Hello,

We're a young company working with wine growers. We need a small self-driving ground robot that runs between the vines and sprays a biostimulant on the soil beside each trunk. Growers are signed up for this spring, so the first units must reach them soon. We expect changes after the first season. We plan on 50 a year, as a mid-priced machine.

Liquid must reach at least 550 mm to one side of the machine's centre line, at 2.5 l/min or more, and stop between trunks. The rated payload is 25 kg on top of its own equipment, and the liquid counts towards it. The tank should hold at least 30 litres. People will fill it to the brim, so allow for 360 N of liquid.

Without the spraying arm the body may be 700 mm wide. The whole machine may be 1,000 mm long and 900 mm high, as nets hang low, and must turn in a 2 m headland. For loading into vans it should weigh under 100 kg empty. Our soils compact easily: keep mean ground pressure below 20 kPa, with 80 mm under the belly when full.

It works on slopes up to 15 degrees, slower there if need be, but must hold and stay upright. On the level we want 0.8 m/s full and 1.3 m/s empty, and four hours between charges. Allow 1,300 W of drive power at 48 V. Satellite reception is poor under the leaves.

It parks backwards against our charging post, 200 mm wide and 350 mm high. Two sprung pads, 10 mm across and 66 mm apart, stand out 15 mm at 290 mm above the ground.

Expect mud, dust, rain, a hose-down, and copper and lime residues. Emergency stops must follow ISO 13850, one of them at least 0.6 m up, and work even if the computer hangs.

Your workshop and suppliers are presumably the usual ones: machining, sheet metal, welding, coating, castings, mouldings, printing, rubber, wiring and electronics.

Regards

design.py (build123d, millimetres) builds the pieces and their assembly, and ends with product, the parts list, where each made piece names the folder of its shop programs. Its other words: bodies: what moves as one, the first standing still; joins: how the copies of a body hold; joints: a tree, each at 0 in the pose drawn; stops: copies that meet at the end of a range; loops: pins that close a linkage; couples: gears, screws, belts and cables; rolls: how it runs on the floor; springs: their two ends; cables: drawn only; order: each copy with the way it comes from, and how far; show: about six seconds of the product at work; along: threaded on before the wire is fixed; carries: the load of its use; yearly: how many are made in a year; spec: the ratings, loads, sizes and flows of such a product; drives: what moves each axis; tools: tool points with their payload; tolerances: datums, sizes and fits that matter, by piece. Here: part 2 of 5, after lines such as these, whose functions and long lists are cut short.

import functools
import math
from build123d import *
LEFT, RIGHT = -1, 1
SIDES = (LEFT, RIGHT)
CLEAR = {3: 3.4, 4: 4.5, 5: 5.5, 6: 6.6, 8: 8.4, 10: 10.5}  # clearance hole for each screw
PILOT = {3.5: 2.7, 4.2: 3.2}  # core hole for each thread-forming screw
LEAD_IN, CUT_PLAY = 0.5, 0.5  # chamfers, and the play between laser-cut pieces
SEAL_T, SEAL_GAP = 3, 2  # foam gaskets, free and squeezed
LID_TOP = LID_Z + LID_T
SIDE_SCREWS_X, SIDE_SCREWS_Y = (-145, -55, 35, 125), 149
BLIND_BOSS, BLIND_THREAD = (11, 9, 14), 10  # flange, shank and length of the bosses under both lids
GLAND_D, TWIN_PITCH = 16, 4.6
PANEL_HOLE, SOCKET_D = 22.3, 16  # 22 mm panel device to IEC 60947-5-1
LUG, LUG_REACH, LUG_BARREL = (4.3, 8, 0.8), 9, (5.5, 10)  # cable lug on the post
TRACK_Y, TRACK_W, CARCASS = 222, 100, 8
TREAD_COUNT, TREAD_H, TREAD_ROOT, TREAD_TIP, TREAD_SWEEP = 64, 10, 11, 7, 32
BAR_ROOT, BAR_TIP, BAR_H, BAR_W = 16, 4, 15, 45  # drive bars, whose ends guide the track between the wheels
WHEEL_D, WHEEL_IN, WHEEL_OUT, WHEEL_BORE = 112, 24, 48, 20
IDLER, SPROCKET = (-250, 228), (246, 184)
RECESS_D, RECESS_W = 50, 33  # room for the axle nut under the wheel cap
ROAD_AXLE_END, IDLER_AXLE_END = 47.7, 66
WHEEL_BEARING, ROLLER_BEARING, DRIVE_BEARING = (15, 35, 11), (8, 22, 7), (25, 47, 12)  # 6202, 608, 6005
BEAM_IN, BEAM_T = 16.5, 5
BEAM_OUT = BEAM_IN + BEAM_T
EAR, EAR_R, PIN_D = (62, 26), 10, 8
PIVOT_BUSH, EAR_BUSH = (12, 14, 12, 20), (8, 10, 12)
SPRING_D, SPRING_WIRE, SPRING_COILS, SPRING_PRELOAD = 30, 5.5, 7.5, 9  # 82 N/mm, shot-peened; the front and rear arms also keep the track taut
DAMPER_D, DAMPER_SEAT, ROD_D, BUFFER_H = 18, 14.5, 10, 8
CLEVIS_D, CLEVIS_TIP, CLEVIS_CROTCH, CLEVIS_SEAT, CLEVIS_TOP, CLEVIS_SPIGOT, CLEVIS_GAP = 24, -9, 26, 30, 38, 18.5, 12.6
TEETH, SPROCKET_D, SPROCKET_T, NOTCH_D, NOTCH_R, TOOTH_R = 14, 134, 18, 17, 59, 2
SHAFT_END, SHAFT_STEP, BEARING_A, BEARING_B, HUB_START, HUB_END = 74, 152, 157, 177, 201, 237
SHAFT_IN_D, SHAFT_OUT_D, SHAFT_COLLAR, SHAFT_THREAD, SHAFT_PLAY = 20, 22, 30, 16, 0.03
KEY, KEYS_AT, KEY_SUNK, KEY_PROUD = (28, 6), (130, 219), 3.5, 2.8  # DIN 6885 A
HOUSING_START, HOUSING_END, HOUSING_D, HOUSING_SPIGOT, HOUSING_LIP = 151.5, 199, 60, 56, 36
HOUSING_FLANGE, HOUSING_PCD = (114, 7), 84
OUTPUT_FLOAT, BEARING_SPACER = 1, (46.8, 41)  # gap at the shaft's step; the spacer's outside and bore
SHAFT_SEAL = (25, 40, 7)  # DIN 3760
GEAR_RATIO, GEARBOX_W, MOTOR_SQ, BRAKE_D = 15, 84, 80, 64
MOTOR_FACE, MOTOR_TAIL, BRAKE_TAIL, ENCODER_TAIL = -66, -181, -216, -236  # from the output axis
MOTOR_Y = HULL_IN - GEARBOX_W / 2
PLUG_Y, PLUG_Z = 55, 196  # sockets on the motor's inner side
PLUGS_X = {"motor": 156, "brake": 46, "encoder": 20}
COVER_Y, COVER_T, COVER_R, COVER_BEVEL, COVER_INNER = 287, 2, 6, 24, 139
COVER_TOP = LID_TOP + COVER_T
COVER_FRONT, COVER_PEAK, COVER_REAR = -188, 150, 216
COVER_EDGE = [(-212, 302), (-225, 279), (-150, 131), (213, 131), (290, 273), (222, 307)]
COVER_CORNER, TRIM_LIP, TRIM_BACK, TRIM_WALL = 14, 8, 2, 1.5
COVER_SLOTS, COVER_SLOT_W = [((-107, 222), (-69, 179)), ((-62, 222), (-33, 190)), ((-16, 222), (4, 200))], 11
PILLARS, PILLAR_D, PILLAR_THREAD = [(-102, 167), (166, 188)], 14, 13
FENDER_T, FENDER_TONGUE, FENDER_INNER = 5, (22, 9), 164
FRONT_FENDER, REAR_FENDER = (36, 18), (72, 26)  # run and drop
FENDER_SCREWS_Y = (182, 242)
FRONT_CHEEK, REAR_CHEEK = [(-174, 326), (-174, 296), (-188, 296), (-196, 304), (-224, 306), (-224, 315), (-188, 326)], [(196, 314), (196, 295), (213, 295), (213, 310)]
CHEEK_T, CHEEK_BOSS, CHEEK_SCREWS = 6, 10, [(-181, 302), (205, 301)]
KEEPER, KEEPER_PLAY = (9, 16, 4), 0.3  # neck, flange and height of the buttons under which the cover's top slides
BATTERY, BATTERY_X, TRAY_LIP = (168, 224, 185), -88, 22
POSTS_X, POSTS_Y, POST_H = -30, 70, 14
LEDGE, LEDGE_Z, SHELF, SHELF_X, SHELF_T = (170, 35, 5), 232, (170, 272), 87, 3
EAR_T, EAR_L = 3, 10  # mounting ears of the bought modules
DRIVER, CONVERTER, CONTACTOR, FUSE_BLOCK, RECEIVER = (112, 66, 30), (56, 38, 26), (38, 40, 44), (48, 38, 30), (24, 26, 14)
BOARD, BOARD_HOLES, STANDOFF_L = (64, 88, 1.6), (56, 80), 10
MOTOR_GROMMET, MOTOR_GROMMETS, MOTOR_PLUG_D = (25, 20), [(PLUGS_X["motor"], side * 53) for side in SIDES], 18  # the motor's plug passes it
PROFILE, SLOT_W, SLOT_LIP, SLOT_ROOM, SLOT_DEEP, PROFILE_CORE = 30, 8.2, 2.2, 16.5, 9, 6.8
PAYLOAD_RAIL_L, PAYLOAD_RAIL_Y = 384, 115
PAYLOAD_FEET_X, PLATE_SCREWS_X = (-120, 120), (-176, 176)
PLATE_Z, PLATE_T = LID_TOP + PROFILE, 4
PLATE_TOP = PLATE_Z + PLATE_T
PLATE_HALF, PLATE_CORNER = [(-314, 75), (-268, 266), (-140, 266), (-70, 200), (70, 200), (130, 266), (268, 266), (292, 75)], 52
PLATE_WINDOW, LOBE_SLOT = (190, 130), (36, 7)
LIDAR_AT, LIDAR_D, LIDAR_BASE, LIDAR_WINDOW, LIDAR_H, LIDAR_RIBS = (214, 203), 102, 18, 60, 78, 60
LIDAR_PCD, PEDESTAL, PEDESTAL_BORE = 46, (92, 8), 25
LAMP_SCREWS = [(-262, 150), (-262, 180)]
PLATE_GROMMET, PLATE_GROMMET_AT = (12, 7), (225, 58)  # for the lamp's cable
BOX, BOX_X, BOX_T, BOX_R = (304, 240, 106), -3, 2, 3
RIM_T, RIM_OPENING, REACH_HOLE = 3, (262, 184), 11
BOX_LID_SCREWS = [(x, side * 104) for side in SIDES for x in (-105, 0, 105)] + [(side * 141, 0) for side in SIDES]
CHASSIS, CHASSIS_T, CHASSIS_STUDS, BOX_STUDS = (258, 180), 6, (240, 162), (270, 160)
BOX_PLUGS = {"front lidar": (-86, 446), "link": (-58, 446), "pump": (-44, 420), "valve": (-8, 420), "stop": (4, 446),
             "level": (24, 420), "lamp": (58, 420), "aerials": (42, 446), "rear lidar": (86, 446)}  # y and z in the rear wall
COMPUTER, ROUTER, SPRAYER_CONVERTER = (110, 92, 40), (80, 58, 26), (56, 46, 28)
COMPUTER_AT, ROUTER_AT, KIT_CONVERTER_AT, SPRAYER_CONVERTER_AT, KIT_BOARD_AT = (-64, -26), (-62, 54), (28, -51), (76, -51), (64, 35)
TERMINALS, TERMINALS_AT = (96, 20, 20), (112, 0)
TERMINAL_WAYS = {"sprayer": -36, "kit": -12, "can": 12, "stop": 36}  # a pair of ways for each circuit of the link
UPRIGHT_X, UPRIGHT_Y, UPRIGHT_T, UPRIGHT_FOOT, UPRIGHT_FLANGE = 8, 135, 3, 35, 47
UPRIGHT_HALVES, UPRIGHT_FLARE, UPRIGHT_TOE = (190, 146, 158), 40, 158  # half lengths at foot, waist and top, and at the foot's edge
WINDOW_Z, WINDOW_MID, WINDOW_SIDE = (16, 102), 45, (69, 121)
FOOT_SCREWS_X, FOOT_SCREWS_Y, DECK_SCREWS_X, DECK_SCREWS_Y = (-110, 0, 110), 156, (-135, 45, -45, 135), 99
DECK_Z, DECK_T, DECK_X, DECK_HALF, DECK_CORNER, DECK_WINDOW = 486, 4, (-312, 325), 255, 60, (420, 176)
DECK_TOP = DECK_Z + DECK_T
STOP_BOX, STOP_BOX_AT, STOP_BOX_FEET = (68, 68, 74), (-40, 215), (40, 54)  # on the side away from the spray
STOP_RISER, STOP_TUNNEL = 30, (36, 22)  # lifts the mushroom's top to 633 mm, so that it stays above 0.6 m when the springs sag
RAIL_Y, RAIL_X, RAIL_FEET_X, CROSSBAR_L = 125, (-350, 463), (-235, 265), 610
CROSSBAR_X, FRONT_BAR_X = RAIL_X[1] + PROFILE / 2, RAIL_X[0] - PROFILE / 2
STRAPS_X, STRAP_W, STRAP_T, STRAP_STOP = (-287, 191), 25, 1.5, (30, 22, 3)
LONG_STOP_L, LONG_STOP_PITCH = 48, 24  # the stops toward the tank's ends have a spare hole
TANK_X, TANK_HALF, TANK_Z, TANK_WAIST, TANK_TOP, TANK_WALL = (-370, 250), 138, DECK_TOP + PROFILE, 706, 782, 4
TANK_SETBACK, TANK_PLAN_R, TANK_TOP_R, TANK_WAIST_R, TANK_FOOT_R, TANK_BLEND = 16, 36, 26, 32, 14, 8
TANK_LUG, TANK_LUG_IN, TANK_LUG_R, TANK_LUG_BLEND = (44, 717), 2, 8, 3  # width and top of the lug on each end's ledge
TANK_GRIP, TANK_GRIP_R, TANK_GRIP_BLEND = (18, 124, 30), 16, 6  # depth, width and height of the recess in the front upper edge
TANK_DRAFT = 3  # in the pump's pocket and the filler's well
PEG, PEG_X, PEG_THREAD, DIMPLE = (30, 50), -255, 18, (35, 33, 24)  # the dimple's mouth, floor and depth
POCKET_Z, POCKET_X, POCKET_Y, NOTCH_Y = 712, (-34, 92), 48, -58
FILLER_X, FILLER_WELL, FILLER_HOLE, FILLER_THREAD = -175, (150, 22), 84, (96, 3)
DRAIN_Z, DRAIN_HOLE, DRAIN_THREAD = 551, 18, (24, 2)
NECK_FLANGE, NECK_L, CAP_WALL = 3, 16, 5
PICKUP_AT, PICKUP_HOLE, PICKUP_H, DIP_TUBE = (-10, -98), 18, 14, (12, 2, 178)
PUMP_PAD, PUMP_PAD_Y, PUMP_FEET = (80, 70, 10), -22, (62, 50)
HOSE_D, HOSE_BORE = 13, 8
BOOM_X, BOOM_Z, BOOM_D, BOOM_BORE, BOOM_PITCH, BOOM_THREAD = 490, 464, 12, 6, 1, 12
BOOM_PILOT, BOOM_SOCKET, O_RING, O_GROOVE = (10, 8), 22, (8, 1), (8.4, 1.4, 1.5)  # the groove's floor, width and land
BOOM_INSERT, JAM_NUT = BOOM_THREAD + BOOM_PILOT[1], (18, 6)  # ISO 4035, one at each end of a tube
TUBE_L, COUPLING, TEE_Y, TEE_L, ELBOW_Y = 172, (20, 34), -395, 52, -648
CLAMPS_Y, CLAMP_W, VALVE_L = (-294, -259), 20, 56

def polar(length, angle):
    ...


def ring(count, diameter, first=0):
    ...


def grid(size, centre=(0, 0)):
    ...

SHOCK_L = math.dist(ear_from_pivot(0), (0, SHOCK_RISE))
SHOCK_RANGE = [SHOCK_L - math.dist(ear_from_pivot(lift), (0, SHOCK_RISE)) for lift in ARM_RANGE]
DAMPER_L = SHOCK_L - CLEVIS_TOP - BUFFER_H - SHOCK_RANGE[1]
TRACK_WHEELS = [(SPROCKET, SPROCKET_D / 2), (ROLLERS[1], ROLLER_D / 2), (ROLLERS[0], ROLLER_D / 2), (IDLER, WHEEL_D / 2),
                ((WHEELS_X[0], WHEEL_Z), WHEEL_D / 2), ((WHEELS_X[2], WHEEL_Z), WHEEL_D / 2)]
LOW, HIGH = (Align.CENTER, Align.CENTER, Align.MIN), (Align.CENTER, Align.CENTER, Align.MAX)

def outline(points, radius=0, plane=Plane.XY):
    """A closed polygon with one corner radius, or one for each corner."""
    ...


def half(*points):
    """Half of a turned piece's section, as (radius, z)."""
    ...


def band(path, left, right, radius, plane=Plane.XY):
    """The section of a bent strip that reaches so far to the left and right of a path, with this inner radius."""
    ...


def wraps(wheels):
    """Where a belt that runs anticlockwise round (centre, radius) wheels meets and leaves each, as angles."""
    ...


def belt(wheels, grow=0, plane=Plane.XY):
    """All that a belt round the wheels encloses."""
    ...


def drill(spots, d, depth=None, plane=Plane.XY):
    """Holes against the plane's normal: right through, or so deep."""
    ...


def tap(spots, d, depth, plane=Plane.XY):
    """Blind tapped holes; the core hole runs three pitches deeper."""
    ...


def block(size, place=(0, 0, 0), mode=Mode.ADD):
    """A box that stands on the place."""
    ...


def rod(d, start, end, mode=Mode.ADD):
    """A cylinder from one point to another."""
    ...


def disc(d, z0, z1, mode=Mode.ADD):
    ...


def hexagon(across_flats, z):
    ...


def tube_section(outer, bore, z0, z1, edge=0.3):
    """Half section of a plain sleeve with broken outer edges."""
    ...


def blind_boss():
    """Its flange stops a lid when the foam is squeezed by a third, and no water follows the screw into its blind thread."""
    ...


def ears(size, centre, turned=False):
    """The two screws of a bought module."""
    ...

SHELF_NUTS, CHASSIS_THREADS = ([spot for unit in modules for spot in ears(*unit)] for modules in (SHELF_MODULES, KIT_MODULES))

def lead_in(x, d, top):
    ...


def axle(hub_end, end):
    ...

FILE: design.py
def make_road_axle():
    return axle(RECESS_W, ROAD_AXLE_END)


def make_idler_axle():
    return axle(WHEEL_OUT, IDLER_AXLE_END)


# Side covers, drawn for the left side
COVER_SECTION = [(-COVER_Y, COVER_EDGE[0][1]), (-COVER_Y, COVER_TOP - COVER_BEVEL), (COVER_BEVEL - COVER_Y, COVER_TOP), (-COVER_INNER, COVER_TOP)]
COVER_FACE = Plane.XZ.offset(COVER_Y)
COVER_SETBACK = (COVER_R + COVER_T) * math.tan(math.radians(22.5))


def cover_face():
    top, low = COVER_TOP - COVER_BEVEL - COVER_SETBACK, COVER_EDGE[0][1]
    return outline([*COVER_EDGE, (COVER_REAR, top), (COVER_FRONT, top), (COVER_FRONT, low)], [0, *[COVER_CORNER] * 4, 0, 0, 0, 0], COVER_FACE)


def fender_screws(side):
    return [(x, side * y) for x in (COVER_FRONT + FENDER_TONGUE[0] / 2, COVER_PEAK - FENDER_TONGUE[0] / 2) for y in FENDER_SCREWS_Y]


def side_cover(side):
    bevel = Plane((0, *COVER_SECTION[1]), (1, 0, 0), (0, -1, 1))
    slant = math.dist(*COVER_SECTION[1:3])
    with BuildPart() as cover:
        extrude(band(COVER_SECTION, 0, COVER_T, COVER_R, Plane.YZ.offset(COVER_FRONT)), amount=COVER_REAR - COVER_FRONT, dir=(1, 0, 0))
        extrude(outline([(COVER_REAR, COVER_SETBACK), (COVER_PEAK, slant - COVER_SETBACK), (COVER_PEAK, COVER_Y), (COVER_REAR, COVER_Y)], plane=bevel),
                amount=COVER_Y, both=True, mode=Mode.SUBTRACT)
        extrude(cover_face(), amount=COVER_T, dir=(0, 1, 0))
        with BuildSketch(COVER_FACE):
            for a, b in COVER_SLOTS:
                SlotCenterPoint((Vector(*a) + Vector(*b)) / 2, b, COVER_SLOT_W)
        extrude(amount=-COVER_T, mode=Mode.SUBTRACT)
        drill(PILLARS, CLEAR[6], plane=COVER_FACE)
        with BuildSketch(Plane.XY.offset(LID_TOP)):
            for x in SIDE_SCREWS_X:
                SlotCenterPoint((x, -COVER_INNER), (x, -SIDE_SCREWS_Y), KEEPER[0] + CUT_PLAY)  # open to the edge
        extrude(amount=COVER_T, mode=Mode.SUBTRACT)
        drill(fender_screws(LEFT), 3.8)
        drill(CHEEK_SCREWS, 3.8, COVER_T, COVER_FACE)
        if side == RIGHT:
            mirror(about=Plane.XZ, mode=Mode.REPLACE)
    return cover.part


def make_left_cover():
    return side_cover(LEFT)


def make_right_cover():
    return side_cover(RIGHT)


def make_cover_keeper():
    """A lid screw holds it down for good; the cover slides out from under its flange when its two side screws are out."""
    (neck_d, flange_d, height), bore, gap = KEEPER, CLEAR[5] / 2, COVER_T + KEEPER_PLAY
    with BuildPart() as keeper:
        revolve(half((bore, 0), (neck_d / 2, 0), (neck_d / 2, gap), (flange_d / 2 - LEAD_IN, gap), (flange_d / 2, gap + LEAD_IN), (flange_d / 2, height), (bore, height)), Axis.Z)
    return keeper.part


def fender(side, root, way, size, ribs, cheek, screw):
    """A flap that slopes away from one end of the cover's top, on a tongue under the sheet and a cheek behind its face."""
    (run, drop), (reach, thick) = size, FENDER_TONGUE
    profile = [(-reach, LID_TOP), (0.3, LID_TOP), (0.3, COVER_TOP + 1), (run, COVER_TOP + 1 - drop), (run, COVER_TOP - drop - FENDER_T), (0.3, LID_TOP - thick), (-reach, LID_TOP - thick)]
    inner, bevel = COVER_T + TRIM_WALL + 0.3 - COVER_Y, COVER_BEVEL - 0.5
    with BuildPart() as flap:
        extrude(outline([(root + way * u, z) for u, z in profile], plane=Plane.XZ.offset(FENDER_INNER)), amount=COVER_Y - FENDER_INNER, dir=(0, -1, 0))
        extrude(outline(cheek, plane=Plane.XZ.offset(-inner)), amount=CHEEK_T, dir=(0, 1, 0))
        for k in range(1, ribs + 1):
            x, z = root + way * run * k / (ribs + 1), COVER_TOP - drop * k / (ribs + 1)
            rod(5, (x, -FENDER_INNER - 4, z), (x, bevel - COVER_Y, z))
        extrude(outline([(inner, LID_TOP - 3 * drop), (inner, LID_TOP - bevel + 1), (inner + bevel + 3, LID_TOP + 4), (0, LID_TOP + 4), (0, LID_TOP - 3 * drop)], plane=Plane.YZ),
                amount=COVER_Y, both=True, mode=Mode.INTERSECT)
        rod(CHEEK_BOSS, (screw[0], COVER_T - COVER_Y, screw[1]), (screw[0], inner + 1, screw[1]))
        drill(fender_screws(LEFT), PILOT[3.5])
        drill([screw], PILOT[3.5], 2 * CHEEK_T, COVER_FACE)
        if side == RIGHT:
            mirror(about=Plane.XZ, mode=Mode.REPLACE)
    return flap.part


def make_left_front_fender():
    return fender(LEFT, COVER_FRONT, -1, FRONT_FENDER, 0, FRONT_CHEEK, CHEEK_SCREWS[0])


def make_right_front_fender():
    return fender(RIGHT, COVER_FRONT, -1, FRONT_FENDER, 0, FRONT_CHEEK, CHEEK_SCREWS[0])


def make_left_rear_fender():
    return fender(LEFT, COVER_PEAK, 1, REAR_FENDER, 3, REAR_CHEEK, CHEEK_SCREWS[1])


def make_right_rear_fender():
    return fender(RIGHT, COVER_PEAK, 1, REAR_FENDER, 3, REAR_CHEEK, CHEEK_SCREWS[1])


PILLAR_L = COVER_Y - COVER_T - TRACK_Y - BEAM_OUT


def make_cover_pillar():
    with BuildPart() as pillar:
        disc(PILLAR_D, 0, PILLAR_L)
        chamfer(pillar.edges().filter_by(GeomType.CIRCLE), LEAD_IN)
        tap([(0, 0)], 6, PILLAR_THREAD, Plane.XY.offset(PILLAR_L))
        tap([(0, 0)], 6, PILLAR_THREAD, Plane.YX)
    return pillar.part


# Slotted profile, along z about its middle
def profile_outline():
    face, mouth, room, corner = PROFILE / 2, SLOT_W / 2, SLOT_ROOM / 2, 1
    lip, floor = face - SLOT_LIP, face - SLOT_DEEP
    slot = [(face, mouth), (lip, mouth), (lip, room), (room + 1.6, room), (floor, floor - 1.6)]
    quarter = [(face, corner - face), *[(u, -v) for u, v in slot], *slot[::-1], (face, face - corner)]
    return [(u * c - v * s, u * s + v * c) for c, s in ((1, 0), (0, 1), (-1, 0), (0, -1)) for u, v in quarter]


def slotted(length):
    with BuildPart() as profile:
        extrude(outline(profile_outline()), amount=length / 2, both=True)
        drill([(0, 0)], PROFILE_CORE)
    return profile.part


def make_payload_rail():
    return slotted(PAYLOAD_RAIL_L)


RAIL_L, RAIL_THREAD = RAIL_X[1] - RAIL_X[0], 22


def make_tank_rail():
    with BuildPart() as rail:
        add(slotted(RAIL_L))
        for plane in (Plane.XY, Plane.YX):
            drill([(0, 0)], 8, RAIL_THREAD, plane.offset(RAIL_L / 2))
    return rail.part


KEY_HOLE = 7  # lets the key reach the screw in the rail's core
FRONT_BAR_L = 2 * RAIL_Y + PROFILE


def crossbar(length):
    with BuildPart() as bar:
        add(slotted(length))
        drill([(0, side * RAIL_Y) for side in SIDES], KEY_HOLE, plane=Plane.YZ)
    return bar.part


def make_rear_crossbar():
    return crossbar(CROSSBAR_L)


def make_front_crossbar():
    return crossbar(FRONT_BAR_L)


# Navigation kit
def lidar_screws(corner):
    return [(corner[0] + x, corner[1] + y) for x, y in ring(4, LIDAR_PCD, 45)]


LIDARS = [(side * LIDAR_AT[0], side * LIDAR_AT[1]) for side in SIDES]
FOOT_SCREWS = [(UPRIGHT_X + x, side * FOOT_SCREWS_Y) for side in SIDES for x in FOOT_SCREWS_X]
DECK_SCREWS = [(UPRIGHT_X + x, side * DECK_SCREWS_Y) for side in SIDES for x in DECK_SCREWS_X]
PLATE_SCREWS = [(x, side * PAYLOAD_RAIL_Y) for side in SIDES for x in PLATE_SCREWS_X]
BOX_FEET, CHASSIS_FEET = grid(BOX_STUDS, (BOX_X, 0)), grid(CHASSIS_STUDS, (BOX_X, 0))
RIM_SCREWS = [(BOX_X + x, y) for x, y in BOX_LID_SCREWS]


def make_sensor_plate():
    """Each of the four lobes has a curved slot and a hole pattern that can take a lidar."""
    with BuildPart() as plate:
        with BuildSketch():
            add(outline([(x, -y) for x, y in PLATE_HALF] + PLATE_HALF[::-1], PLATE_CORNER))
            RectangleRounded(*PLATE_WINDOW, 20, mode=Mode.SUBTRACT)
            for x, y in grid((2 * LIDAR_AT[0], 2 * LIDAR_AT[1])):
                SlotArc(Edge.make_three_point_arc(*[(x + u, y + v * math.copysign(1, y)) for u, v in (polar(LOBE_SLOT[0], a) for a in (45, 90, 135))]), LOBE_SLOT[1], mode=Mode.SUBTRACT)
        extrude(amount=PLATE_T)
        drill([spot for corner in grid((2 * LIDAR_AT[0], 2 * LIDAR_AT[1])) for spot in lidar_screws(corner)] + LAMP_SCREWS, CLEAR[4])
        drill(PLATE_SCREWS, CLEAR[6])
        drill(FOOT_SCREWS + BOX_FEET, CLEAR[5])
        drill([PLATE_GROMMET_AT], PLATE_GROMMET[0])
    return plate.part


def make_lidar_pedestal():
    with BuildPart() as pedestal:
        revolve(tube_section(PEDESTAL[0], PEDESTAL_BORE, 0, PEDESTAL[1], 1), Axis.Z)
        drill(lidar_screws((0, 0)), CLEAR[4])
    return pedestal.part


def make_upright():
    """z = 0 on the sensor plate, y = 0 on the web's outer face; the foot points to -y."""
    height, (foot, waist, top) = DECK_Z - PLATE_TOP, UPRIGHT_HALVES
    low, high, bend = *WINDOW_Z, 3 * UPRIGHT_T
    with BuildPart() as upright:
        extrude(band([(-UPRIGHT_FOOT, UPRIGHT_T), (0, UPRIGHT_T), (0, height), (UPRIGHT_FLANGE, height)], 0, UPRIGHT_T, UPRIGHT_T, Plane.YZ), amount=foot, both=True)
        with BuildSketch(Plane.XZ):
            add(outline([(waist, bend), (foot + 1, bend), (foot + 1, height), (top, height), (top, height - bend), (waist, height - bend)], [UPRIGHT_FLARE, 0, 0, 0, 0, top - waist - 1]))
            add(outline([(WINDOW_SIDE[0], low), (WINDOW_SIDE[1], low), (WINDOW_SIDE[1], high), (WINDOW_SIDE[0], high)], [24, 24, 8, 8]))
            add(outline([(0, low), (WINDOW_MID - 12, low), (WINDOW_MID - 12, low + 8), (WINDOW_MID, low + 8), (WINDOW_MID, high), (0, high)], [0, 2, 2, 4, 8, 0]))
            mirror(about=Plane.YZ)
        extrude(amount=2 * UPRIGHT_FLANGE, both=True, mode=Mode.SUBTRACT)
        for way in SIDES:
            extrude(outline([(way * foot, -bend), (way * foot, -UPRIGHT_FOOT), (way * UPRIGHT_TOE, -UPRIGHT_FOOT)]), amount=bend, both=True, mode=Mode.SUBTRACT)
        drill([(x, UPRIGHT_Y - FOOT_SCREWS_Y) for x in FOOT_SCREWS_X], CLEAR[5])
        drill([(x, UPRIGHT_Y - DECK_SCREWS_Y) for x in DECK_SCREWS_X], CLINCH[5][1])
        with BuildSketch(Plane.XY.offset(height)), Locations(*[(x, UPRIGHT_Y - y) for x, y in BOX_LID_SCREWS if y > 0]):
            SlotCenterToCenter(2 * (UPRIGHT_X - BOX_X), REACH_HOLE)  # over the screws of the enclosure's lid on either side
        extrude(amount=-UPRIGHT_T, mode=Mode.SUBTRACT)
    return upright.part


def box_plan(inset=0):
    with BuildSketch() as plan:
        RectangleRounded(BOX[0] - 2 * inset, BOX[1] - 2 * inset, BOX_R + BOX_T - inset)
    return plan.sketch


def make_enclosure_floor():
    with BuildPart() as floor:
        extrude(box_plan(), amount=BOX_T)
        drill(grid(CHASSIS_STUDS) + grid(BOX_STUDS), STUD[0])
    return floor.part


def enclosure_wall(way):
    """A U that meets the other in the middle of each long side."""
    x, y = way * BOX[0] / 2, way * BOX[1] / 2
    with BuildPart() as wall:
        extrude(band([(0, -y), (x, -y), (x, y), (0, y)], BOX_T, 0, BOX_R, Plane.XY.offset(BOX_T)), amount=BOX[2] - BOX_T - RIM_T, dir=(0, 0, 1))
    return wall.part


def make_enclosure_front():
    return enclosure_wall(-1)


def make_enclosure_rear():
    with BuildPart() as wall:
        add(enclosure_wall(1))
        drill([(y, z - PLATE_TOP) for y, z in BOX_PLUGS.values()], SOCKET_D + 0.3, plane=Plane.YZ)
    return wall.part


def make_enclosure_rim():
    with BuildPart() as rim:
        with BuildSketch():
            add(box_plan())
            RectangleRounded(*RIM_OPENING, 4, mode=Mode.SUBTRACT)
        extrude(amount=RIM_T)
        drill(BOX_LID_SCREWS, BLIND_BOSS[1] + 0.3)
    return rim.part


def make_rim_boss():
    return blind_boss()


def make_enclosure_lid():
    with BuildPart() as lid:
        extrude(box_plan(), amount=RIM_T)
        drill(BOX_LID_SCREWS, CLEAR[5])
    return lid.part


def make_enclosure_gasket():
    with BuildPart() as gasket:
        with BuildSketch():
            add(box_plan(1))
            RectangleRounded(RIM_OPENING[0] + 2, RIM_OPENING[1] + 2, 5, mode=Mode.SUBTRACT)
        extrude(amount=SEAL_T)
        drill(BOX_LID_SCREWS, BLIND_BOSS[0] + CUT_PLAY)
    return gasket.part


def make_chassis():
    """x and y are the rover's."""
    with BuildPart() as chassis:
        with BuildSketch(), Locations((BOX_X, 0)):
            RectangleRounded(*CHASSIS, 4)
        extrude(amount=CHASSIS_T)
        drill(CHASSIS_FEET, CLEAR[5])
        drill(CHASSIS_THREADS, 4)
        drill(grid(BOARD_HOLES, KIT_BOARD_AT), STANDOFF_D)
    return chassis.part


RAIL_FEET = [(x, side * RAIL_Y) for side in SIDES for x in RAIL_FEET_X]
STRAP_Y, STRAP_SLOT = RAIL_Y + PROFILE / 2, (STRAP_W + 2, 5)


def make_deck():
    with BuildPart() as deck:
        with BuildSketch():
            with Locations((sum(DECK_X) / 2, 0)):
                RectangleRounded(DECK_X[1] - DECK_X[0], 2 * DECK_HALF, DECK_CORNER)
            with Locations((-20, 0)):
                RectangleRounded(*DECK_WINDOW, 25, mode=Mode.SUBTRACT)
            with Locations(*[(x, side * (STRAP_Y + STRAP_SLOT[1] / 2)) for x in STRAPS_X for side in SIDES]):
                RectangleRounded(*STRAP_SLOT, 1, mode=Mode.SUBTRACT)
        extrude(amount=DECK_T)
        drill(DECK_SCREWS, CLEAR[5])
        drill(RAIL_FEET, CLEAR[6])
        drill([(PEG_X, 0)], CLEAR[8])
        drill(grid(STOP_BOX_FEET, STOP_BOX_AT), CLEAR[4])
        drill([(x, y) for x, y in RIM_SCREWS if y], REACH_HOLE)  # over the screws of the enclosure's lid
    return deck.part


def make_stop_riser():
    """Stands between the deck and the stop button's box; water runs out through its tunnel."""
    with BuildPart() as riser:
        block((*STOP_BOX[:2], STOP_RISER))
        fillet(riser.edges().filter_by(Axis.Z), 4)
        block((2 * STOP_BOX[0], *STOP_TUNNEL), (0, 0, 0), Mode.SUBTRACT)
        drill(grid(STOP_BOX_FEET), CLEAR[4])
    return riser.part


# Sprayer
def stop_plate(length, holes):
    with BuildPart() as stop:
        with BuildSketch():
            RectangleRounded(length, STRAP_STOP[1], 2)
        extrude(amount=STRAP_STOP[2])
        drill(holes, CLEAR[6])
    return stop.part


def make_strap_stop():
    return stop_plate(STRAP_STOP[0], [(0, 0)])


def make_long_strap_stop():
    return stop_plate(LONG_STOP_L, [(way * LONG_STOP_PITCH / 2, 0) for way in SIDES])


def make_tank_peg():
    """Stands in a dimple of the tank's floor, so that the tank can't slide under its straps."""
    r, length = PEG[0] / 2, PEG[1]
    with BuildPart() as peg:
        revolve(half((0, 0), (r - LEAD_IN, 0), (r, LEAD_IN), (r, length - 3), (r - 3, length), (0, length)), Axis.Z)
        tap([(0, 0)], 8, PEG_THREAD, Plane.YX)
    return peg.part


WELL_Z = TANK_TOP - FILLER_WELL[1]

@functools.cache
def tank_body(inset=0):
    """The tank as the mould gives it, or the room inside a wall of that thickness; a negative one is the mould's own."""
    length, middle, far = TANK_X[1] - TANK_X[0], sum(TANK_X) / 2, 2 * TANK_HALF
    with BuildPart() as shoulders:
        with BuildSketch(Plane.XY.offset(TANK_WAIST - 40)), Locations((middle, 0)):
            RectangleRounded(length - 2 * (TANK_SETBACK + inset), 2 * (TANK_HALF - inset), TANK_PLAN_R - inset)
        extrude(amount=TANK_TOP - inset - TANK_WAIST + 40)
        fillet(shoulders.edges().group_by(Axis.Z)[-1], TANK_TOP_R - inset)
    with BuildPart() as pocket:  # the tank shrinks on to the mould here and in the well, so both have draft
        grow, top = inset + 2 * TANK_BLEND * math.tan(math.radians(TANK_DRAFT)), TANK_TOP + TANK_BLEND
        corners = [(POCKET_X[0] - grow, -far), (TANK_X[1] + far, -far), (TANK_X[1] + far, NOTCH_Y + grow), (POCKET_X[1] + grow, NOTCH_Y + grow),
                   (POCKET_X[1] + grow, POCKET_Y + grow), (POCKET_X[0] - grow, POCKET_Y + grow)]
        extrude(outline(corners, [20, 20, 20, 22 - inset, 20 + inset, 20 + inset], Plane.XY.offset(top)), amount=top - POCKET_Z + inset, dir=(0, 0, -1))
        draft(pocket.faces().filter_by(lambda face: abs(face.normal_at().Z) < 0.5), Plane.XY.offset(top), -TANK_DRAFT)
        fillet(pocket.edges().group_by(Axis.Z)[0], TANK_BLEND - 2 + inset)
    with BuildPart() as well:
        with BuildSketch(Plane.XY.offset(top)), Locations((FILLER_X, 0)):
            Circle(FILLER_WELL[0] / 2 + grow)
        extrude(amount=top - WELL_Z + inset, dir=(0, 0, -1))
        draft(well.faces().filter_by(GeomType.CYLINDER), Plane.XY.offset(top), -TANK_DRAFT)
        fillet(well.edges().group_by(Axis.Z)[0], TANK_BLEND + inset)
    with BuildPart() as grip:
        depth, width, height = TANK_GRIP
        with BuildSketch(Plane.XY.offset(top)), Locations((TANK_X[0] + TANK_SETBACK + depth - width / 2, 0)):
            RectangleRounded(width + 2 * grow, width + 2 * grow, TANK_GRIP_R + inset)
        extrude(amount=top - TANK_TOP + height + inset, dir=(0, 0, -1))
        draft(grip.faces().filter_by(lambda face: abs(face.normal_at().Z) < 0.5), Plane.XY.offset(top), -TANK_DRAFT)
        fillet(grip.edges().group_by(Axis.Z)[0], TANK_BLEND - 2 + inset)
    with BuildPart() as lugs:
        block((length - 2 * (TANK_LUG_IN + inset), TANK_LUG[0] - 2 * inset, 2 * TANK_WAIST_R - inset), (middle, 0, TANK_LUG[1] - 2 * TANK_WAIST_R))
        fillet(lugs.edges().filter_by(Axis.Z) + lugs.edges().group_by(Axis.Z)[-1], TANK_LUG_R - inset)
        block((length - 4 * TANK_SETBACK, far, far), (middle, 0, TANK_Z), Mode.SUBTRACT)
    with BuildPart() as dimple:
        with Locations((PEG_X, 0, TANK_Z + inset)):
            Cone(DIMPLE[0] / 2 + inset, DIMPLE[1] / 2 + inset, DIMPLE[2], align=LOW)
        fillet(dimple.edges().group_by(Axis.Z)[-1], TANK_BLEND - 2 + inset)
    with BuildPart() as body:
        add(shoulders.part)
        add([pocket.part, well.part], mode=Mode.SUBTRACT)
        fillet(body.edges(Select.NEW), TANK_BLEND - inset)
        add(grip.part, mode=Mode.SUBTRACT)
        fillet(body.edges(Select.NEW), TANK_GRIP_BLEND - inset)
        with BuildPart() as belly:
            with BuildSketch(Plane.XY.offset(TANK_Z + inset)), Locations((middle, 0)):
                RectangleRounded(length - 2 * inset, 2 * (TANK_HALF - inset), TANK_PLAN_R - inset)
            extrude(amount=TANK_WAIST - TANK_Z - 2 * inset)
            fillet(belly.edges().group_by(Axis.Z)[0], TANK_FOOT_R - inset)
            fillet(belly.edges().group_by(Axis.Z)[-1], TANK_WAIST_R - inset)
            add(dimple.part, mode=Mode.SUBTRACT)
            fillet(belly.faces().sort_by(Axis.Z)[0].inner_wires()[0].edges(), TANK_BLEND - inset)
        add(lugs.part)
        if TANK_LUG_BLEND + inset > 0:
            fillet(body.edges(Select.NEW), TANK_LUG_BLEND + inset)
    return body.part


def make_tank():
    with BuildPart() as tank:
        add(tank_body())
        add(tank_body(TANK_WALL), mode=Mode.SUBTRACT)
        drill([(FILLER_X, 0)], FILLER_HOLE, 2 * TANK_WALL, Plane.XY.offset(WELL_Z))
        drill([PICKUP_AT], PICKUP_HOLE, 2 * TANK_WALL, Plane.XY.offset(POCKET_Z))
        drill([(0, DRAIN_Z)], DRAIN_HOLE, 2 * TANK_WALL, Plane.YZ.offset(TANK_X[1]))
    return tank.part


def neck(hole, thread):
    """A spin-welded neck; z = 0 on the tank's wall."""
    spigot, bore, (d, pitch) = hole / 2 - 0.15, hole / 2 - 3, thread
    flange, relief, top = d / 2 + 4, d / 2 - 0.7 * pitch, NECK_FLANGE + NECK_L
    with BuildPart() as fitting:
        revolve(half((bore, -TANK_WALL), (spigot - LEAD_IN, -TANK_WALL), (spigot, LEAD_IN - TANK_WALL), (spigot, 0), (flange, 0), (flange, NECK_FLANGE), (relief, NECK_FLANGE),
                     (relief, NECK_FLANGE + 5), (d / 2, NECK_FLANGE + 5), (d / 2, top - 1), (d / 2 - 1, top), (bore, top)), Axis.Z)
    return fitting.part


def make_filler_neck():
    return neck(FILLER_HOLE, FILLER_THREAD)


def make_drain_neck():
    return neck(DRAIN_HOLE, DRAIN_THREAD)


CAP_SEAL, CAP_DEEP, CAP_TOP, CAP_RELIEF = (2, 1.6), 15, 4, 5  # seal free and squeezed
FLUTE_D, FLUTE_OFF = 10, 3
CAP_FLOOR = NECK_FLANGE + NECK_L + CAP_SEAL[1]


def screw_cap(thread, flutes, vent):
    """z = 0 is the floor on which the seal lies; the mouth is toward -z."""
    d, pitch = thread
    r = d / 2 + CAP_WALL
    with BuildPart() as cap:
        revolve(half((d / 2, -CAP_DEEP), (r, -CAP_DEEP), (r, CAP_TOP - 1.5), (r - 1.5, CAP_TOP), (0, CAP_TOP), (0, 0), (d / 2, 0)), Axis.Z)
        drill(ring(flutes, 2 * (r + FLUTE_OFF)), FLUTE_D)
        if vent:
            drill([(0, 0)], vent)
    return cap.part


CAP_FLUTES, CAP_VENT = {"filler": 16, "drain": 6}, 2


def make_filler_cap():
    return screw_cap(FILLER_THREAD, CAP_FLUTES["filler"], CAP_VENT)


def make_drain_cap():
    return screw_cap(DRAIN_THREAD, CAP_FLUTES["drain"], 0)


def cap_seal(thread, hole):
    with BuildPart() as seal:
        disc(thread[0] - 1.2 * thread[1], 0, CAP_SEAL[0])
        drill([(0, 0)], hole - 6)
    return seal.part


def make_filler_seal():
    return cap_seal(FILLER_THREAD, FILLER_HOLE)


def make_drain_seal():
    return cap_seal(DRAIN_THREAD, DRAIN_HOLE)


PICKUP_DOWN, PICKUP_SOCKET = 16, 12


def make_pickup_boss():
    """Takes the dip tube from below and the pump's elbow from above; z = 0 on the pocket's floor."""
    spigot, socket, bore, flange = PICKUP_HOLE / 2 - 0.15, DIP_TUBE[0] / 2, HOSE_BORE / 2, PICKUP_HOLE / 2 + 4
    with BuildPart() as boss:
        revolve(half((socket, -PICKUP_DOWN), (spigot - LEAD_IN, -PICKUP_DOWN), (spigot, LEAD_IN - PICKUP_DOWN), (spigot, 0), (flange, 0), (flange, PICKUP_H - 1), (flange - 1, PICKUP_H),
                     (socket + LEAD_IN, PICKUP_H), (socket, PICKUP_H - LEAD_IN), (socket, PICKUP_H - PICKUP_SOCKET), (bore, PICKUP_H - PICKUP_SOCKET),
                     (bore, PICKUP_SOCKET - PICKUP_DOWN), (socket, PICKUP_SOCKET - PICKUP_DOWN)), Axis.Z)
    return boss.part


def make_dip_tube():
    d, wall, length = DIP_TUBE
    with BuildPart() as tube:
        disc(d, -length, 0)
        drill([(0, 0)], d - 2 * wall)
    return tube.part


def make_pump_pad():
    with BuildPart() as pad:
        block(PUMP_PAD)
        drill(grid(PUMP_FEET), PILOT[4.2])
    return pad.part


def boom_end(tip, way):
    """The outer profile of a male end, from its tip: a pilot with the O-ring's groove, then the thread."""
    pilot, (floor, width, land), r = BOOM_PILOT[0] / 2 - 0.05, O_GROOVE, BOOM_D / 2
    profile = [(BOOM_BORE / 2, 0), (pilot - 0.4, 0), (pilot, 0.4), (pilot, land), (floor / 2, land), (floor / 2, land + width), (pilot, land + width),
               (pilot, BOOM_PILOT[1]), (r - 0.7, BOOM_PILOT[1]), (r, BOOM_PILOT[1] + 0.7)]
    return [(radius, tip + way * z) for radius, z in profile]


def boom_socket(mouth):
    """Its smooth bore seals on the O-ring at any angle, so that each nozzle can be turned to point down, and locked there by the tube's jam nut."""
    r, core, bore, thread_end = BOOM_D / 2, (BOOM_D - BOOM_PITCH) / 2, BOOM_PILOT[0] / 2, -BOOM_THREAD - 1
    with BuildPart() as socket:
        revolve(half((0, 0), (r, 0), (r, thread_end), (core, thread_end), (core, thread_end - 2), (bore, thread_end - 3.2), (bore, -BOOM_SOCKET), (0, -BOOM_SOCKET)), Axis.Z)
    return mouth.location * socket.part


def make_boom_tube():
    with BuildPart() as tube:
        revolve(half(*boom_end(0, 1), *boom_end(TUBE_L, -1)[::-1]), Axis.Z)
    return tube.part


COUPLING_RELIEF = (10.6, 2)


def make_boom_coupling():
    """z = 0 is the shoulder; the stub points to -z and the tube goes in from +z."""
    (d, length), stub, relief = COUPLING, BOOM_D / 2, COUPLING_RELIEF[0] / 2
    with BuildPart() as coupling:
        revolve(half(*boom_end(-BOOM_INSERT, 1), (stub, -COUPLING_RELIEF[1]), (relief, -COUPLING_RELIEF[1]), (relief, 0),
                     (d / 2 - 1, 0), (d / 2, 1), (d / 2, length - 10), (d / 2 - 2, length), (BOOM_BORE / 2, length)), Axis.Z)
        add(boom_socket(Plane.XY.offset(length)), mode=Mode.SUBTRACT)
    return coupling.part


CLAMP_H = DECK_TOP - BOOM_Z + BOOM_D + 3


def make_boom_clamp():
    """Hangs under the crossbar; its screw draws the slit shut on the tube."""
    offset = BOOM_X - CROSSBAR_X
    with BuildPart() as clamp:
        with BuildSketch(Plane.XZ):
            add(outline([(-10, 0), (-10, -CLAMP_H), (offset + 11, -CLAMP_H), (offset + 11, -14), (PROFILE / 2, 0)], [0, 2, 10, 10, 0]))
            with Locations((offset, BOOM_Z - DECK_TOP)):
                Circle(BOOM_D / 2, mode=Mode.SUBTRACT)
                Rectangle(PROFILE, 1.5, align=(Align.MAX, Align.CENTER), mode=Mode.SUBTRACT)
        extrude(amount=CLAMP_W / 2, both=True)
        drill([(0, 0)], CLEAR[6])
    return clamp.part


# Standard parts
SOCKET_HEAD = {3: (5.5, 3, 2.5), 4: (7, 4, 3), 5: (8.5, 5, 4), 6: (10, 6, 5), 8: (13, 8, 6), 10: (16, 10, 8)}  # ISO 4762 head, height, key
BUTTON_HEAD = {3: (5.7, 1.65, 2), 4: (7.6, 2.2, 2.5), 5: (9.5, 2.75, 3), 6: (10.5, 3.3, 4), 8: (14, 4.4, 5)}  # ISO 7380
PAN_HEAD = {3.5: (6.6, 2.9), 4.2: (8, 3.5)}
HEX_FLATS = {5: 8, 8: 13, 10: 16, 12: 18}
LOCK_NUT = {5: (4.7, 6.2), 8: (6.8, 9.2), 10: (8.4, 11.4), 12: (10.8, 14.4)}  # ISO 7040 hexagon and whole height
WASHER = {10: (10.5, 20, 2), 12: (13, 24, 2.5)}  # ISO 7089
WEDGE_WASHER, LARGE_WASHER, SHIM = (8.7, 13.5, 2.5), (6.4, 18, 1.6), (8, 14, 1)
TIE_WASHER, IDLER_WASHER, SPRING_WASHER = (8.4, 24, 2), (13, 27, 2.5), (4.1, 7.6, 0.9)
CLINCH = {4: (7.9, 5.4), 5: (8.7, 6.4)}  # body and shank
STANDOFF_D, STUD = 4.2, (5, 16)
INNER_RING = {WHEEL_BEARING: 21.4, ROLLER_BEARING: 12.5, DRIVE_BEARING: 32}


def shank(d, length):
    return [(0, -length), (d / 2 - 0.5, -length), (d / 2, 0.5 - length), (d / 2, 0)]


def socket_screw(d, length):
    head, height, key = SOCKET_HEAD[d]
    with BuildPart() as screw:
        revolve(half(*shank(d, length), (head / 2, 0), (head / 2, 0.9 * height), (0.45 * head, height), (0, height)), Axis.Z)
        extrude(hexagon(key, height), amount=-0.55 * height, mode=Mode.SUBTRACT)
    return screw.part


def button_screw(d, length):
    head, height, key = BUTTON_HEAD[d]
    with BuildPart() as screw:
        revolve(outline([*shank(d, length), (head / 2, 0), (head / 2, 0.25 * height), (0.33 * head, height), (0, height)], [0, 0, 0, 0, 0, 0.2 * height, height, 0], Plane.XZ), Axis.Z)
        extrude(hexagon(key, height), amount=-0.6 * height, mode=Mode.SUBTRACT)
    return screw.part


def tapping_screw(d, length):
    head, height = PAN_HEAD[d]
    with BuildPart() as screw:
        revolve(half((0, -length), (0.1 * d, -length), (d / 2, 0.8 * d - length), (d / 2, 0), (head / 2, 0), (head / 2, 0.6 * height), (0.34 * head, height), (0, height)), Axis.Z)
        for size in ((0.5 * head, 0.8, height), (0.8, 0.5 * head, height)):
            block(size, (0, 0, 0.5 * height), Mode.SUBTRACT)
    return screw.part


def flanged_screw(length):
    """ISO 7380-2 M6."""
    with BuildPart() as screw:
        add(button_screw(6, length))
        disc(13.6, 0, 1.2)
    return screw.part


def stud(d, length, way=1):
    with BuildPart() as plain:
        revolve(half((0, 0), (d / 2, 0), (d / 2, way * (length - 0.6)), (d / 2 - 0.6, way * length), (0, way * length)), Axis.Z)
    return plain.part


def nut(d, across_flats, height, collar=0):
    with BuildPart() as hexagon_nut:
        extrude(hexagon(across_flats, 0), amount=height)
        revolve(tube_section(1.16 * across_flats, d, 0, height, 0.08 * across_flats), Axis.Z, mode=Mode.INTERSECT)
        if collar:
            revolve(tube_section(0.94 * across_flats, d, height - 1, collar, 0.8), Axis.Z)
    return hexagon_nut.part


def lock_nut(d):
    return nut(d, HEX_FLATS[d], *LOCK_NUT[d])


def plain_ring(bore, outer, height):
    with BuildPart() as washer:
        disc(outer, 0, height)
        drill([(0, 0)], bore)
    return washer.part


def inner_ring(bearing):
    return plain_ring(bearing[0], INNER_RING[bearing], bearing[2])


def outer_ring(bearing):
    with BuildPart() as race:
        revolve(tube_section(bearing[1], INNER_RING[bearing] + 0.6, 0, bearing[2]), Axis.Z)
    return race.part


def clinch_nut(d):
    with BuildPart() as clinch:
        disc(CLINCH[d][0], 0, 2)
        disc(CLINCH[d][1], -0.9, 0)
        drill([(0, 0)], d)
    return clinch.part


def circlip(clip):
    groove, _, thick, height = clip
    with BuildPart() as spring_ring:
        disc(groove, 0, thick)
        drill([(0, 0)], groove - 2 * height)
        block((7, groove / 2, thick), (0, -groove / 2, 0), Mode.SUBTRACT)
    return spring_ring.part


def make_shaft_seal():
    r, outer, w = SHAFT_SEAL[0] / 2, SHAFT_SEAL[1] / 2, SHAFT_SEAL[2]
    with BuildPart() as seal:
        revolve(half((r + 1.5, 0), (outer - 0.5, 0), (outer, 0.7), (outer, w - 0.7), (outer - 0.5, w), (outer - 2, w), (outer - 2, 2), (r + 2.2, 2), (r + 2.5, w - 1),
                     (r + 1.5, w - 0.4), (r, 5), (r + 1.4, 2)), Axis.Z)
    return seal.part


def make_key():
    with BuildPart() as key:
        with BuildSketch():
            SlotOverall(*KEY)
        extrude(amount=KEY[1])
    return key.part


def make_pivot_bush():
    bore, outer, length, flange = PIVOT_BUSH
    with BuildPart() as bush:
        disc(flange, 0, 1)
        revolve(tube_section(outer, bore, 1 - length, 1), Axis.Z)
        drill([(0, 0)], bore)
    return bush.part


CLEVIS_PIN_L, CLEVIS_PIN_HEAD, CLEVIS_PIN_HOLE, SPLIT_PIN = 30, (14, 3), (2, 26.5), (1.75, 16)  # ISO 2341 B and ISO 1234


def make_clevis_pin():
    r, (head, height) = PIN_D / 2, CLEVIS_PIN_HEAD
    with BuildPart() as pin:
        revolve(half((0, -CLEVIS_PIN_L), (r - 0.8, -CLEVIS_PIN_L), (r, 2 - CLEVIS_PIN_L), (r, 0), (head / 2, 0), (head / 2, height - 1), (head / 2 - 1, height), (0, height)), Axis.Z)
        drill([(0, -CLEVIS_PIN_HOLE[1])], CLEVIS_PIN_HOLE[0], plane=Plane.XZ)
    return pin.part


def make_split_pin():
    """The eye stands on z = 0; the legs are bent apart behind the clevis pin."""
    d, length = SPLIT_PIN
    with BuildPart() as pin:
        disc(d, -PIN_D - 1, 0.5)
        with Locations(Plane.XZ), Locations((0, 1.3 * d)):
            Torus(0.75 * d, 0.3 * d)
        for way in SIDES:
            run, drop = polar(length - PIN_D - 1, 30)
            rod(0.6 * d, (0, 0, -PIN_D - 0.6), (way * run, 0, -PIN_D - 0.6 - drop))
    return pin.part


BONDED_SEAL, BONDED_WEB, BONDED_LIP = (6.7, 11, 1), 8.25, 0.15


def make_bonded_seal_ring():
    return plain_ring(BONDED_WEB, *BONDED_SEAL[1:])


def make_bonded_seal_lip():
    r, web, t = BONDED_SEAL[0] / 2, BONDED_WEB / 2 - 0.01, BONDED_SEAL[2]
    lower = [(r, 0.3 * t), (r + (web - r) / 4, -BONDED_LIP), (r + (web - r) / 2, -BONDED_LIP), (web, 0)]
    with BuildPart() as lip:
        revolve(half(*lower, *[(radius, t - z) for radius, z in lower[::-1]]), Axis.Z)
    return lip.part


def o_ring(size):
    with BuildPart() as seal:
        Torus(sum(size) / 2, size[1] / 2)
    return seal.part


def make_dock_lug():
    """A ring terminal whose barrel is bent up."""
    hole, outer, thick = LUG
    with BuildPart() as lug:
        with BuildSketch():
            SlotCenterPoint((LUG_REACH / 2, 0), (LUG_REACH, 0), outer)
        extrude(amount=thick)
        rod(LUG_BARREL[0], (LUG_REACH, 0, 0), (LUG_REACH, 0, LUG_BARREL[1]))
        drill([(0, 0)], hole)
    return lug.part


def make_slot_nut():
    """z = 0 on the profile's face; the slot runs along x."""
    with BuildPart() as slot_nut:
        extrude(outline([(3.9, -0.7), (3.9, -SLOT_LIP), (7, -SLOT_LIP), (7, -5.5), (4.5, -8), (-4.5, -8), (-7, -5.5), (-7, -SLOT_LIP), (-3.9, -SLOT_LIP), (-3.9, -0.7)], plane=Plane.YZ), amount=8, both=True)
        drill([(0, 0)], 6)
    return slot_nut.part


def make_end_cap():
    with BuildPart() as cap:
        with BuildSketch():
            RectangleRounded(PROFILE, PROFILE, 2)
        extrude(amount=3)
        disc(PROFILE_CORE + 0.3, -8, 0)
    return cap.part


def cable_gland(bore, cables):
    with BuildPart() as gland:
        extrude(hexagon(19, 0), amount=5)
        extrude(hexagon(19, 6.5), amount=8.5)
        revolve(outline([(0, -8), (GLAND_D / 2, -8), (GLAND_D / 2, 7), (9.2, 7), (9.2, 23), (0, 23)], [0, 0, 0, 0, 4, 0], Plane.XZ), Axis.Z)
        drill(cables, bore)
    return gland.part


def grommet(hole, bore):
    with BuildPart() as rubber:
        disc(hole, 0, SHELF_T)
        for z in (-1.5, SHELF_T):
            disc(hole + 4, z, z + 1.5)
        drill([(0, 0)], bore)
    return rubber.part


def make_plate_grommet():
    """It is pushed in from above until its barb catches under the plate."""
    hole, bore = (d / 2 for d in PLATE_GROMMET)
    with BuildPart() as rubber:
        revolve(half((bore, -2), (hole - 0.5, -2), (hole + 0.6, 0), (hole, 0), (hole, PLATE_T), (hole + 2, PLATE_T), (hole + 2, PLATE_T + 2), (bore, PLATE_T + 2)), Axis.Z)
    return rubber.part


# Bought units of the base
def track_path():
    """The cord line as (length, place at a fraction of it); a place is a point of the inner face and its outward angle."""
    runs, angles = [], wraps(TRACK_WHEELS)
    touch = lambda wheel, angle: Vector(*wheel[0]) + Vector(*polar(wheel[1], angle))
    for k, (wheel, (a, b)) in enumerate(zip(TRACK_WHEELS, angles)):
        start, end = touch(wheel, b), touch(TRACK_WHEELS[(k + 1) % len(TRACK_WHEELS)], b)
        runs.append((math.radians(b - a) * (wheel[1] + CARCASS / 2), lambda f, wheel=wheel, a=a, b=b: (touch(wheel, a + f * (b - a)), a + f * (b - a))))
        runs.append(((end - start).length, lambda f, start=start, end=end, b=b: (start + (end - start) * f, b)))
    return runs


TRACK_RUNS = track_path()
TRACK_L = sum(length for length, _ in TRACK_RUNS)
BAR_COUNT = round(TRACK_L / (math.pi * (SPROCKET_D + CARCASS) / TEETH))


def on_track(s):
    """s runs the way the track moves when the rover drives forward, from the sprocket's rearmost point."""
    s = (s - math.radians((wraps(TRACK_WHEELS)[0][0] + 180) % 360 - 180) * (SPROCKET_D + CARCASS) / 2) % TRACK_L
    for length, place in TRACK_RUNS:
        if s <= length + 1e-9:
            point, angle = place(s / length)
            return Location(point, (0, 0, angle))
        s -= length


def tread_bar(s, side):
    """One arm of a chevron, from the centre line to the edge."""
    corners = [(-TREAD_ROOT / 2, CARCASS - 2), (TREAD_ROOT / 2, CARCASS - 2), (TREAD_TIP / 2, CARCASS + TREAD_H), (-TREAD_TIP / 2, CARCASS + TREAD_H)]
    sections = [Wire.make_polygon([(on_track(s + u - f * TREAD_SWEEP) * Pos(h, 0, side * f * TRACK_W / 2)).position for u, h in corners]) for f in (0, 1 / 3, 2 / 3, 1)]
    return Solid.make_loft(sections, ruled=True)


def make_track():
    with BuildPart() as bar:
        extrude(outline([(2, -BAR_ROOT / 2), (0, -BAR_ROOT / 2), (-BAR_H, -BAR_TIP / 2), (-BAR_H, BAR_TIP / 2), (0, BAR_ROOT / 2), (2, BAR_ROOT / 2)]), amount=BAR_W / 2, both=True)
    with BuildPart() as track:
        extrude(belt(TRACK_WHEELS, CARCASS), amount=TRACK_W / 2, both=True)
        extrude(belt(TRACK_WHEELS), amount=TRACK_W / 2, both=True, mode=Mode.SUBTRACT)
        with Locations(*[on_track(k * TRACK_L / BAR_COUNT) for k in range(BAR_COUNT)]):
            add(bar.part)
        add([tread_bar((k + (side > 0) / 2) * TRACK_L / TREAD_COUNT, side) for k in range(TREAD_COUNT) for side in SIDES], clean=False)
    return track.part


def make_edge_trim():
    """z = 0 is the middle of the sheet that it grips."""
    with BuildPart() as trim:
        extrude(band(COVER_EDGE, TRIM_LIP, TRIM_BACK, COVER_CORNER - TRIM_LIP), amount=COVER_T / 2 + TRIM_WALL, both=True)
        extrude(band(COVER_EDGE, TRIM_LIP + 1, 0, COVER_CORNER - TRIM_LIP - 1), amount=COVER_T / 2, both=True, mode=Mode.SUBTRACT)
        block((30, 10, COVER_T), (COVER_EDGE[0][0] + 15, COVER_EDGE[0][1] - 5, -COVER_T / 2), Mode.SUBTRACT)
    return trim.part


PISTON = (14, 6)


def make_damper():
    """The eye lies along x through the origin; the rod leaves along +z."""
    with BuildPart() as damper:
        rod(20, (0.3 - BEAM_IN, 0, 0), (BEAM_IN - 0.3, 0, 0))
        disc(DAMPER_D - 2, 0, DAMPER_SEAT)
        disc(SPRING_D, DAMPER_SEAT - 4, DAMPER_SEAT)
        disc(DAMPER_D, DAMPER_SEAT, DAMPER_L)
        drill([(0, 0)], PIVOT_BUSH[0], plane=Plane.YZ)
        disc(PISTON[0] + 0.1, DAMPER_SEAT, DAMPER_L - 8, Mode.SUBTRACT)
        disc(ROD_D + 0.1, DAMPER_SEAT, DAMPER_L, Mode.SUBTRACT)
    return damper.part


def make_damper_rod():
    face = DAMPER_L - 8 + SHOCK_RANGE[0]
    with BuildPart() as piston_rod:
        disc(PISTON[0], face - PISTON[1], face)
        disc(ROD_D, face, SHOCK_L - CLEVIS_TOP)
        disc(8, SHOCK_L - CLEVIS_TOP, SHOCK_L - CLEVIS_TOP + 10)
    return piston_rod.part


# The gear motor: z is the output axis, pointing out of the hull; the motor lies along -x
def square_case(x0, x1, size, corner):
    extrude(outline([(-size / 2, -size / 2), (size / 2, -size / 2), (size / 2, size / 2), (-size / 2, size / 2)], corner, Plane.YZ.offset(x0)), amount=x1 - x0, dir=(1, 0, 0))


def motor_socket(name, d):
    """A keyed socket on the inner side; its plug faces up on either side of the rover."""
    x = PLUGS_X[name] - SPROCKET[0]
    rod(d, (x, 0, -MOTOR_SQ / 2 + 14), (x, 0, PLUG_Y - MOTOR_Y))
    rod(d + 1, (x, SPROCKET[1] - PLUG_Z, PLUG_Y - MOTOR_Y), (x, PLUG_Z - SPROCKET[1], PLUG_Y - MOTOR_Y))


def make_gearbox():
    face = GEARBOX_W / 2
    with BuildPart() as case:
        with BuildSketch():
            RectangleRounded(MOTOR_SQ, MOTOR_SQ, 6)
        extrude(amount=face, both=True)
        square_case(MOTOR_FACE, MOTOR_FACE + 12, MOTOR_SQ, 8)
        rod(70, (MOTOR_FACE, 0, 0), (-30, 0, 0))
        disc(66, -face + 10, face - 14, Mode.SUBTRACT)
        drill([(0, 0)], 35.2)
        disc(HOUSING_SPIGOT, face - 6, face, Mode.SUBTRACT)
        lead_in(0, HOUSING_SPIGOT, face)
        rod(24, (MOTOR_FACE, 0, 0), (0, 0, 0), Mode.SUBTRACT)
        drill(ring(4, HOUSING_PCD, 45), 6, 17, Plane.XY.offset(face))
    return case.part


def make_gearbox_output():
    face = GEARBOX_W / 2
    with BuildPart() as output:
        disc(35, -face, SHAFT_STEP - OUTPUT_FLOAT - MOTOR_Y)
        disc(64, -face + 10.2, face - 14.2)
        drill([(0, 0)], SHAFT_IN_D)
        block((SHAFT_IN_D / 2 + KEY_PROUD, KEY[1], 2 * face), ((SHAFT_IN_D / 2 + KEY_PROUD) / 2, 0, -face), Mode.SUBTRACT)
    return output.part


def make_motor_stator():
    with BuildPart() as stator:
        square_case(MOTOR_TAIL, MOTOR_FACE, MOTOR_SQ, 14)
        motor_socket("motor", MOTOR_PLUG_D)
        rod(43, (MOTOR_TAIL + 14, 0, 0), (MOTOR_FACE - 18, 0, 0), Mode.SUBTRACT)
        rod(19.1, (MOTOR_TAIL, 0, 0), (MOTOR_FACE, 0, 0), Mode.SUBTRACT)
    return stator.part


def make_motor_rotor():
    """Magnet core, shaft with the gearbox's pinion, brake disc and encoder disc."""
    with BuildPart() as rotor:
        rod(42, (MOTOR_TAIL + 14.2, 0, 0), (MOTOR_FACE - 18.2, 0, 0))
        rod(19, (MOTOR_TAIL, 0, 0), (-38, 0, 0))
        rod(6, (-38, 0, 0), (-32.2, 0, 0))
        rod(10, (ENCODER_TAIL + 6, 0, 0), (MOTOR_TAIL, 0, 0))
        rod(BRAKE_D - 20, (MOTOR_TAIL - 8, 0, 0), (MOTOR_TAIL - 3, 0, 0))
        rod(36, (ENCODER_TAIL + 8, 0, 0), (ENCODER_TAIL + 10, 0, 0))
    return rotor.part


def make_motor_brake():
    with BuildPart() as brake:
        rod(BRAKE_D, (BRAKE_TAIL, 0, 0), (MOTOR_TAIL, 0, 0))
        motor_socket("brake", 10)
        rod(BRAKE_D - 18, (MOTOR_TAIL - 8.3, 0, 0), (MOTOR_TAIL, 0, 0), Mode.SUBTRACT)
        rod(11, (BRAKE_TAIL, 0, 0), (MOTOR_TAIL, 0, 0), Mode.SUBTRACT)
    return brake.part


def make_motor_encoder():
    with BuildPart() as encoder:
        rod(58, (ENCODER_TAIL, 0, 0), (BRAKE_TAIL, 0, 0))
        motor_socket("encoder", 10)
        rod(44, (ENCODER_TAIL + 3, 0, 0), (BRAKE_TAIL, 0, 0), Mode.SUBTRACT)
    return encoder.part


def make_battery():
    with BuildPart() as battery:
        block(BATTERY)
        fillet(battery.edges().filter_by(Axis.Z) + battery.edges().group_by(Axis.Z)[-1], 4)
        for side in SIDES:
            rod(14, (POSTS_X - BATTERY_X, side * POSTS_Y, BATTERY[2]), (POSTS_X - BATTERY_X, side * POSTS_Y, BATTERY[2] + 4))
        drill([(POSTS_X - BATTERY_X, side * POSTS_Y) for side in SIDES], 6, 14, Plane.XY.offset(BATTERY[2] + 4))
    return battery.part


FUSE_REACH = 30


def make_fuse():
    """A cube fuse on a link that bolts to the battery's post."""
    with BuildPart() as fuse:
        block((18, FUSE_REACH + 18, 3), (0, FUSE_REACH / 2, 0))
        block((20, 20, POST_H), (0, FUSE_REACH, 0))
        drill([(0, 0)], CLEAR[6])
    return fuse.part


def make_negative_bus():
    with BuildPart() as bus:
        block((18, FUSE_REACH + 18, 3), (0, -FUSE_REACH / 2, 0))
        block((20, 44, POST_H), (0, -FUSE_REACH - 4, 0))
        drill([(0, 0)], CLEAR[6])
    return bus.part


def module(size, terminals=(), fins=0):
    """A bought box on two mounting ears; terminals are (x, y, length, width) blocks on its top."""
    length, width, height = size
    with BuildPart() as box:
        block((length, width, height - 6))
        fillet(box.edges().filter_by(Axis.Z), 3)
        block((length + 2 * EAR_L, min(width - 8, 24), EAR_T))
        for k in range(fins):
            block((length - 8, 1.5, 5), (0, 12 + k * (width / 2 - 14) / (fins - 1), height - 6))
            block((length - 8, 1.5, 5), (0, -12 - k * (width / 2 - 14) / (fins - 1), height - 6))
        for x, y, along, over in terminals:
            block((along, over, 6), (x, y, height - 6))
        drill(ears(size, (0, 0)), CLEAR[4])
    return box.part


DRIVER_PORTS = {"motor": 22, "plus": 46, "minus": -46, "can": -26, "encoder": -6}
CONVERTER_PORTS, CONTACTOR_PORTS = {"in": -18, "out": 18}, {"in": (-10, 9), "out": (10, -9), "coil": (-10, -11)}


def make_driver():
    return module(DRIVER, [(x, 0, 16, 16) for x in DRIVER_PORTS.values()], 5)


def make_converter():
    return module(CONVERTER, [(x, 0, 12, 20) for x in CONVERTER_PORTS.values()], 2)


def make_sprayer_converter():
    return module(SPRAYER_CONVERTER, [(x, 0, 12, 20) for x in CONVERTER_PORTS.values()], 3)


def make_contactor():
    return module(CONTACTOR, [(x, y, 14, 14) for x, y in CONTACTOR_PORTS.values()])


FUSE_WAYS = {"base": -16, "kit": 0, "sprayer": 16}


def make_fuse_block():
    return module(FUSE_BLOCK, [(x, 0, 10, 32) for x in FUSE_WAYS.values()])


def potted(size):
    with BuildPart() as case:
        block(size)
        fillet(case.edges().filter_by(Axis.Z), 3)
    return case.part


def make_terminal_strip():
    return module(TERMINALS, [(x + way * 6, 0, 10, 18) for x in TERMINAL_WAYS.values() for way in SIDES])


def make_computer():
    return module(COMPUTER, [(0, 0, 96, 16)], 7)


def make_router():
    return module(ROUTER, [(0, 0, 72, 44)])


def panel_thread(d, depth):
    disc(d, -depth, 0)


def make_stop_button():
    with BuildPart() as button:
        disc(29.5, 0, 11)
        disc(18, 11, 20)
        disc(40, 20, 39)
        fillet(button.edges().group_by(Axis.Z)[-1], 9)
        panel_thread(22, 13)
    return button.part


STOP_GLAND = (STOP_BOX[0] / 2 + 20, 0, 18)
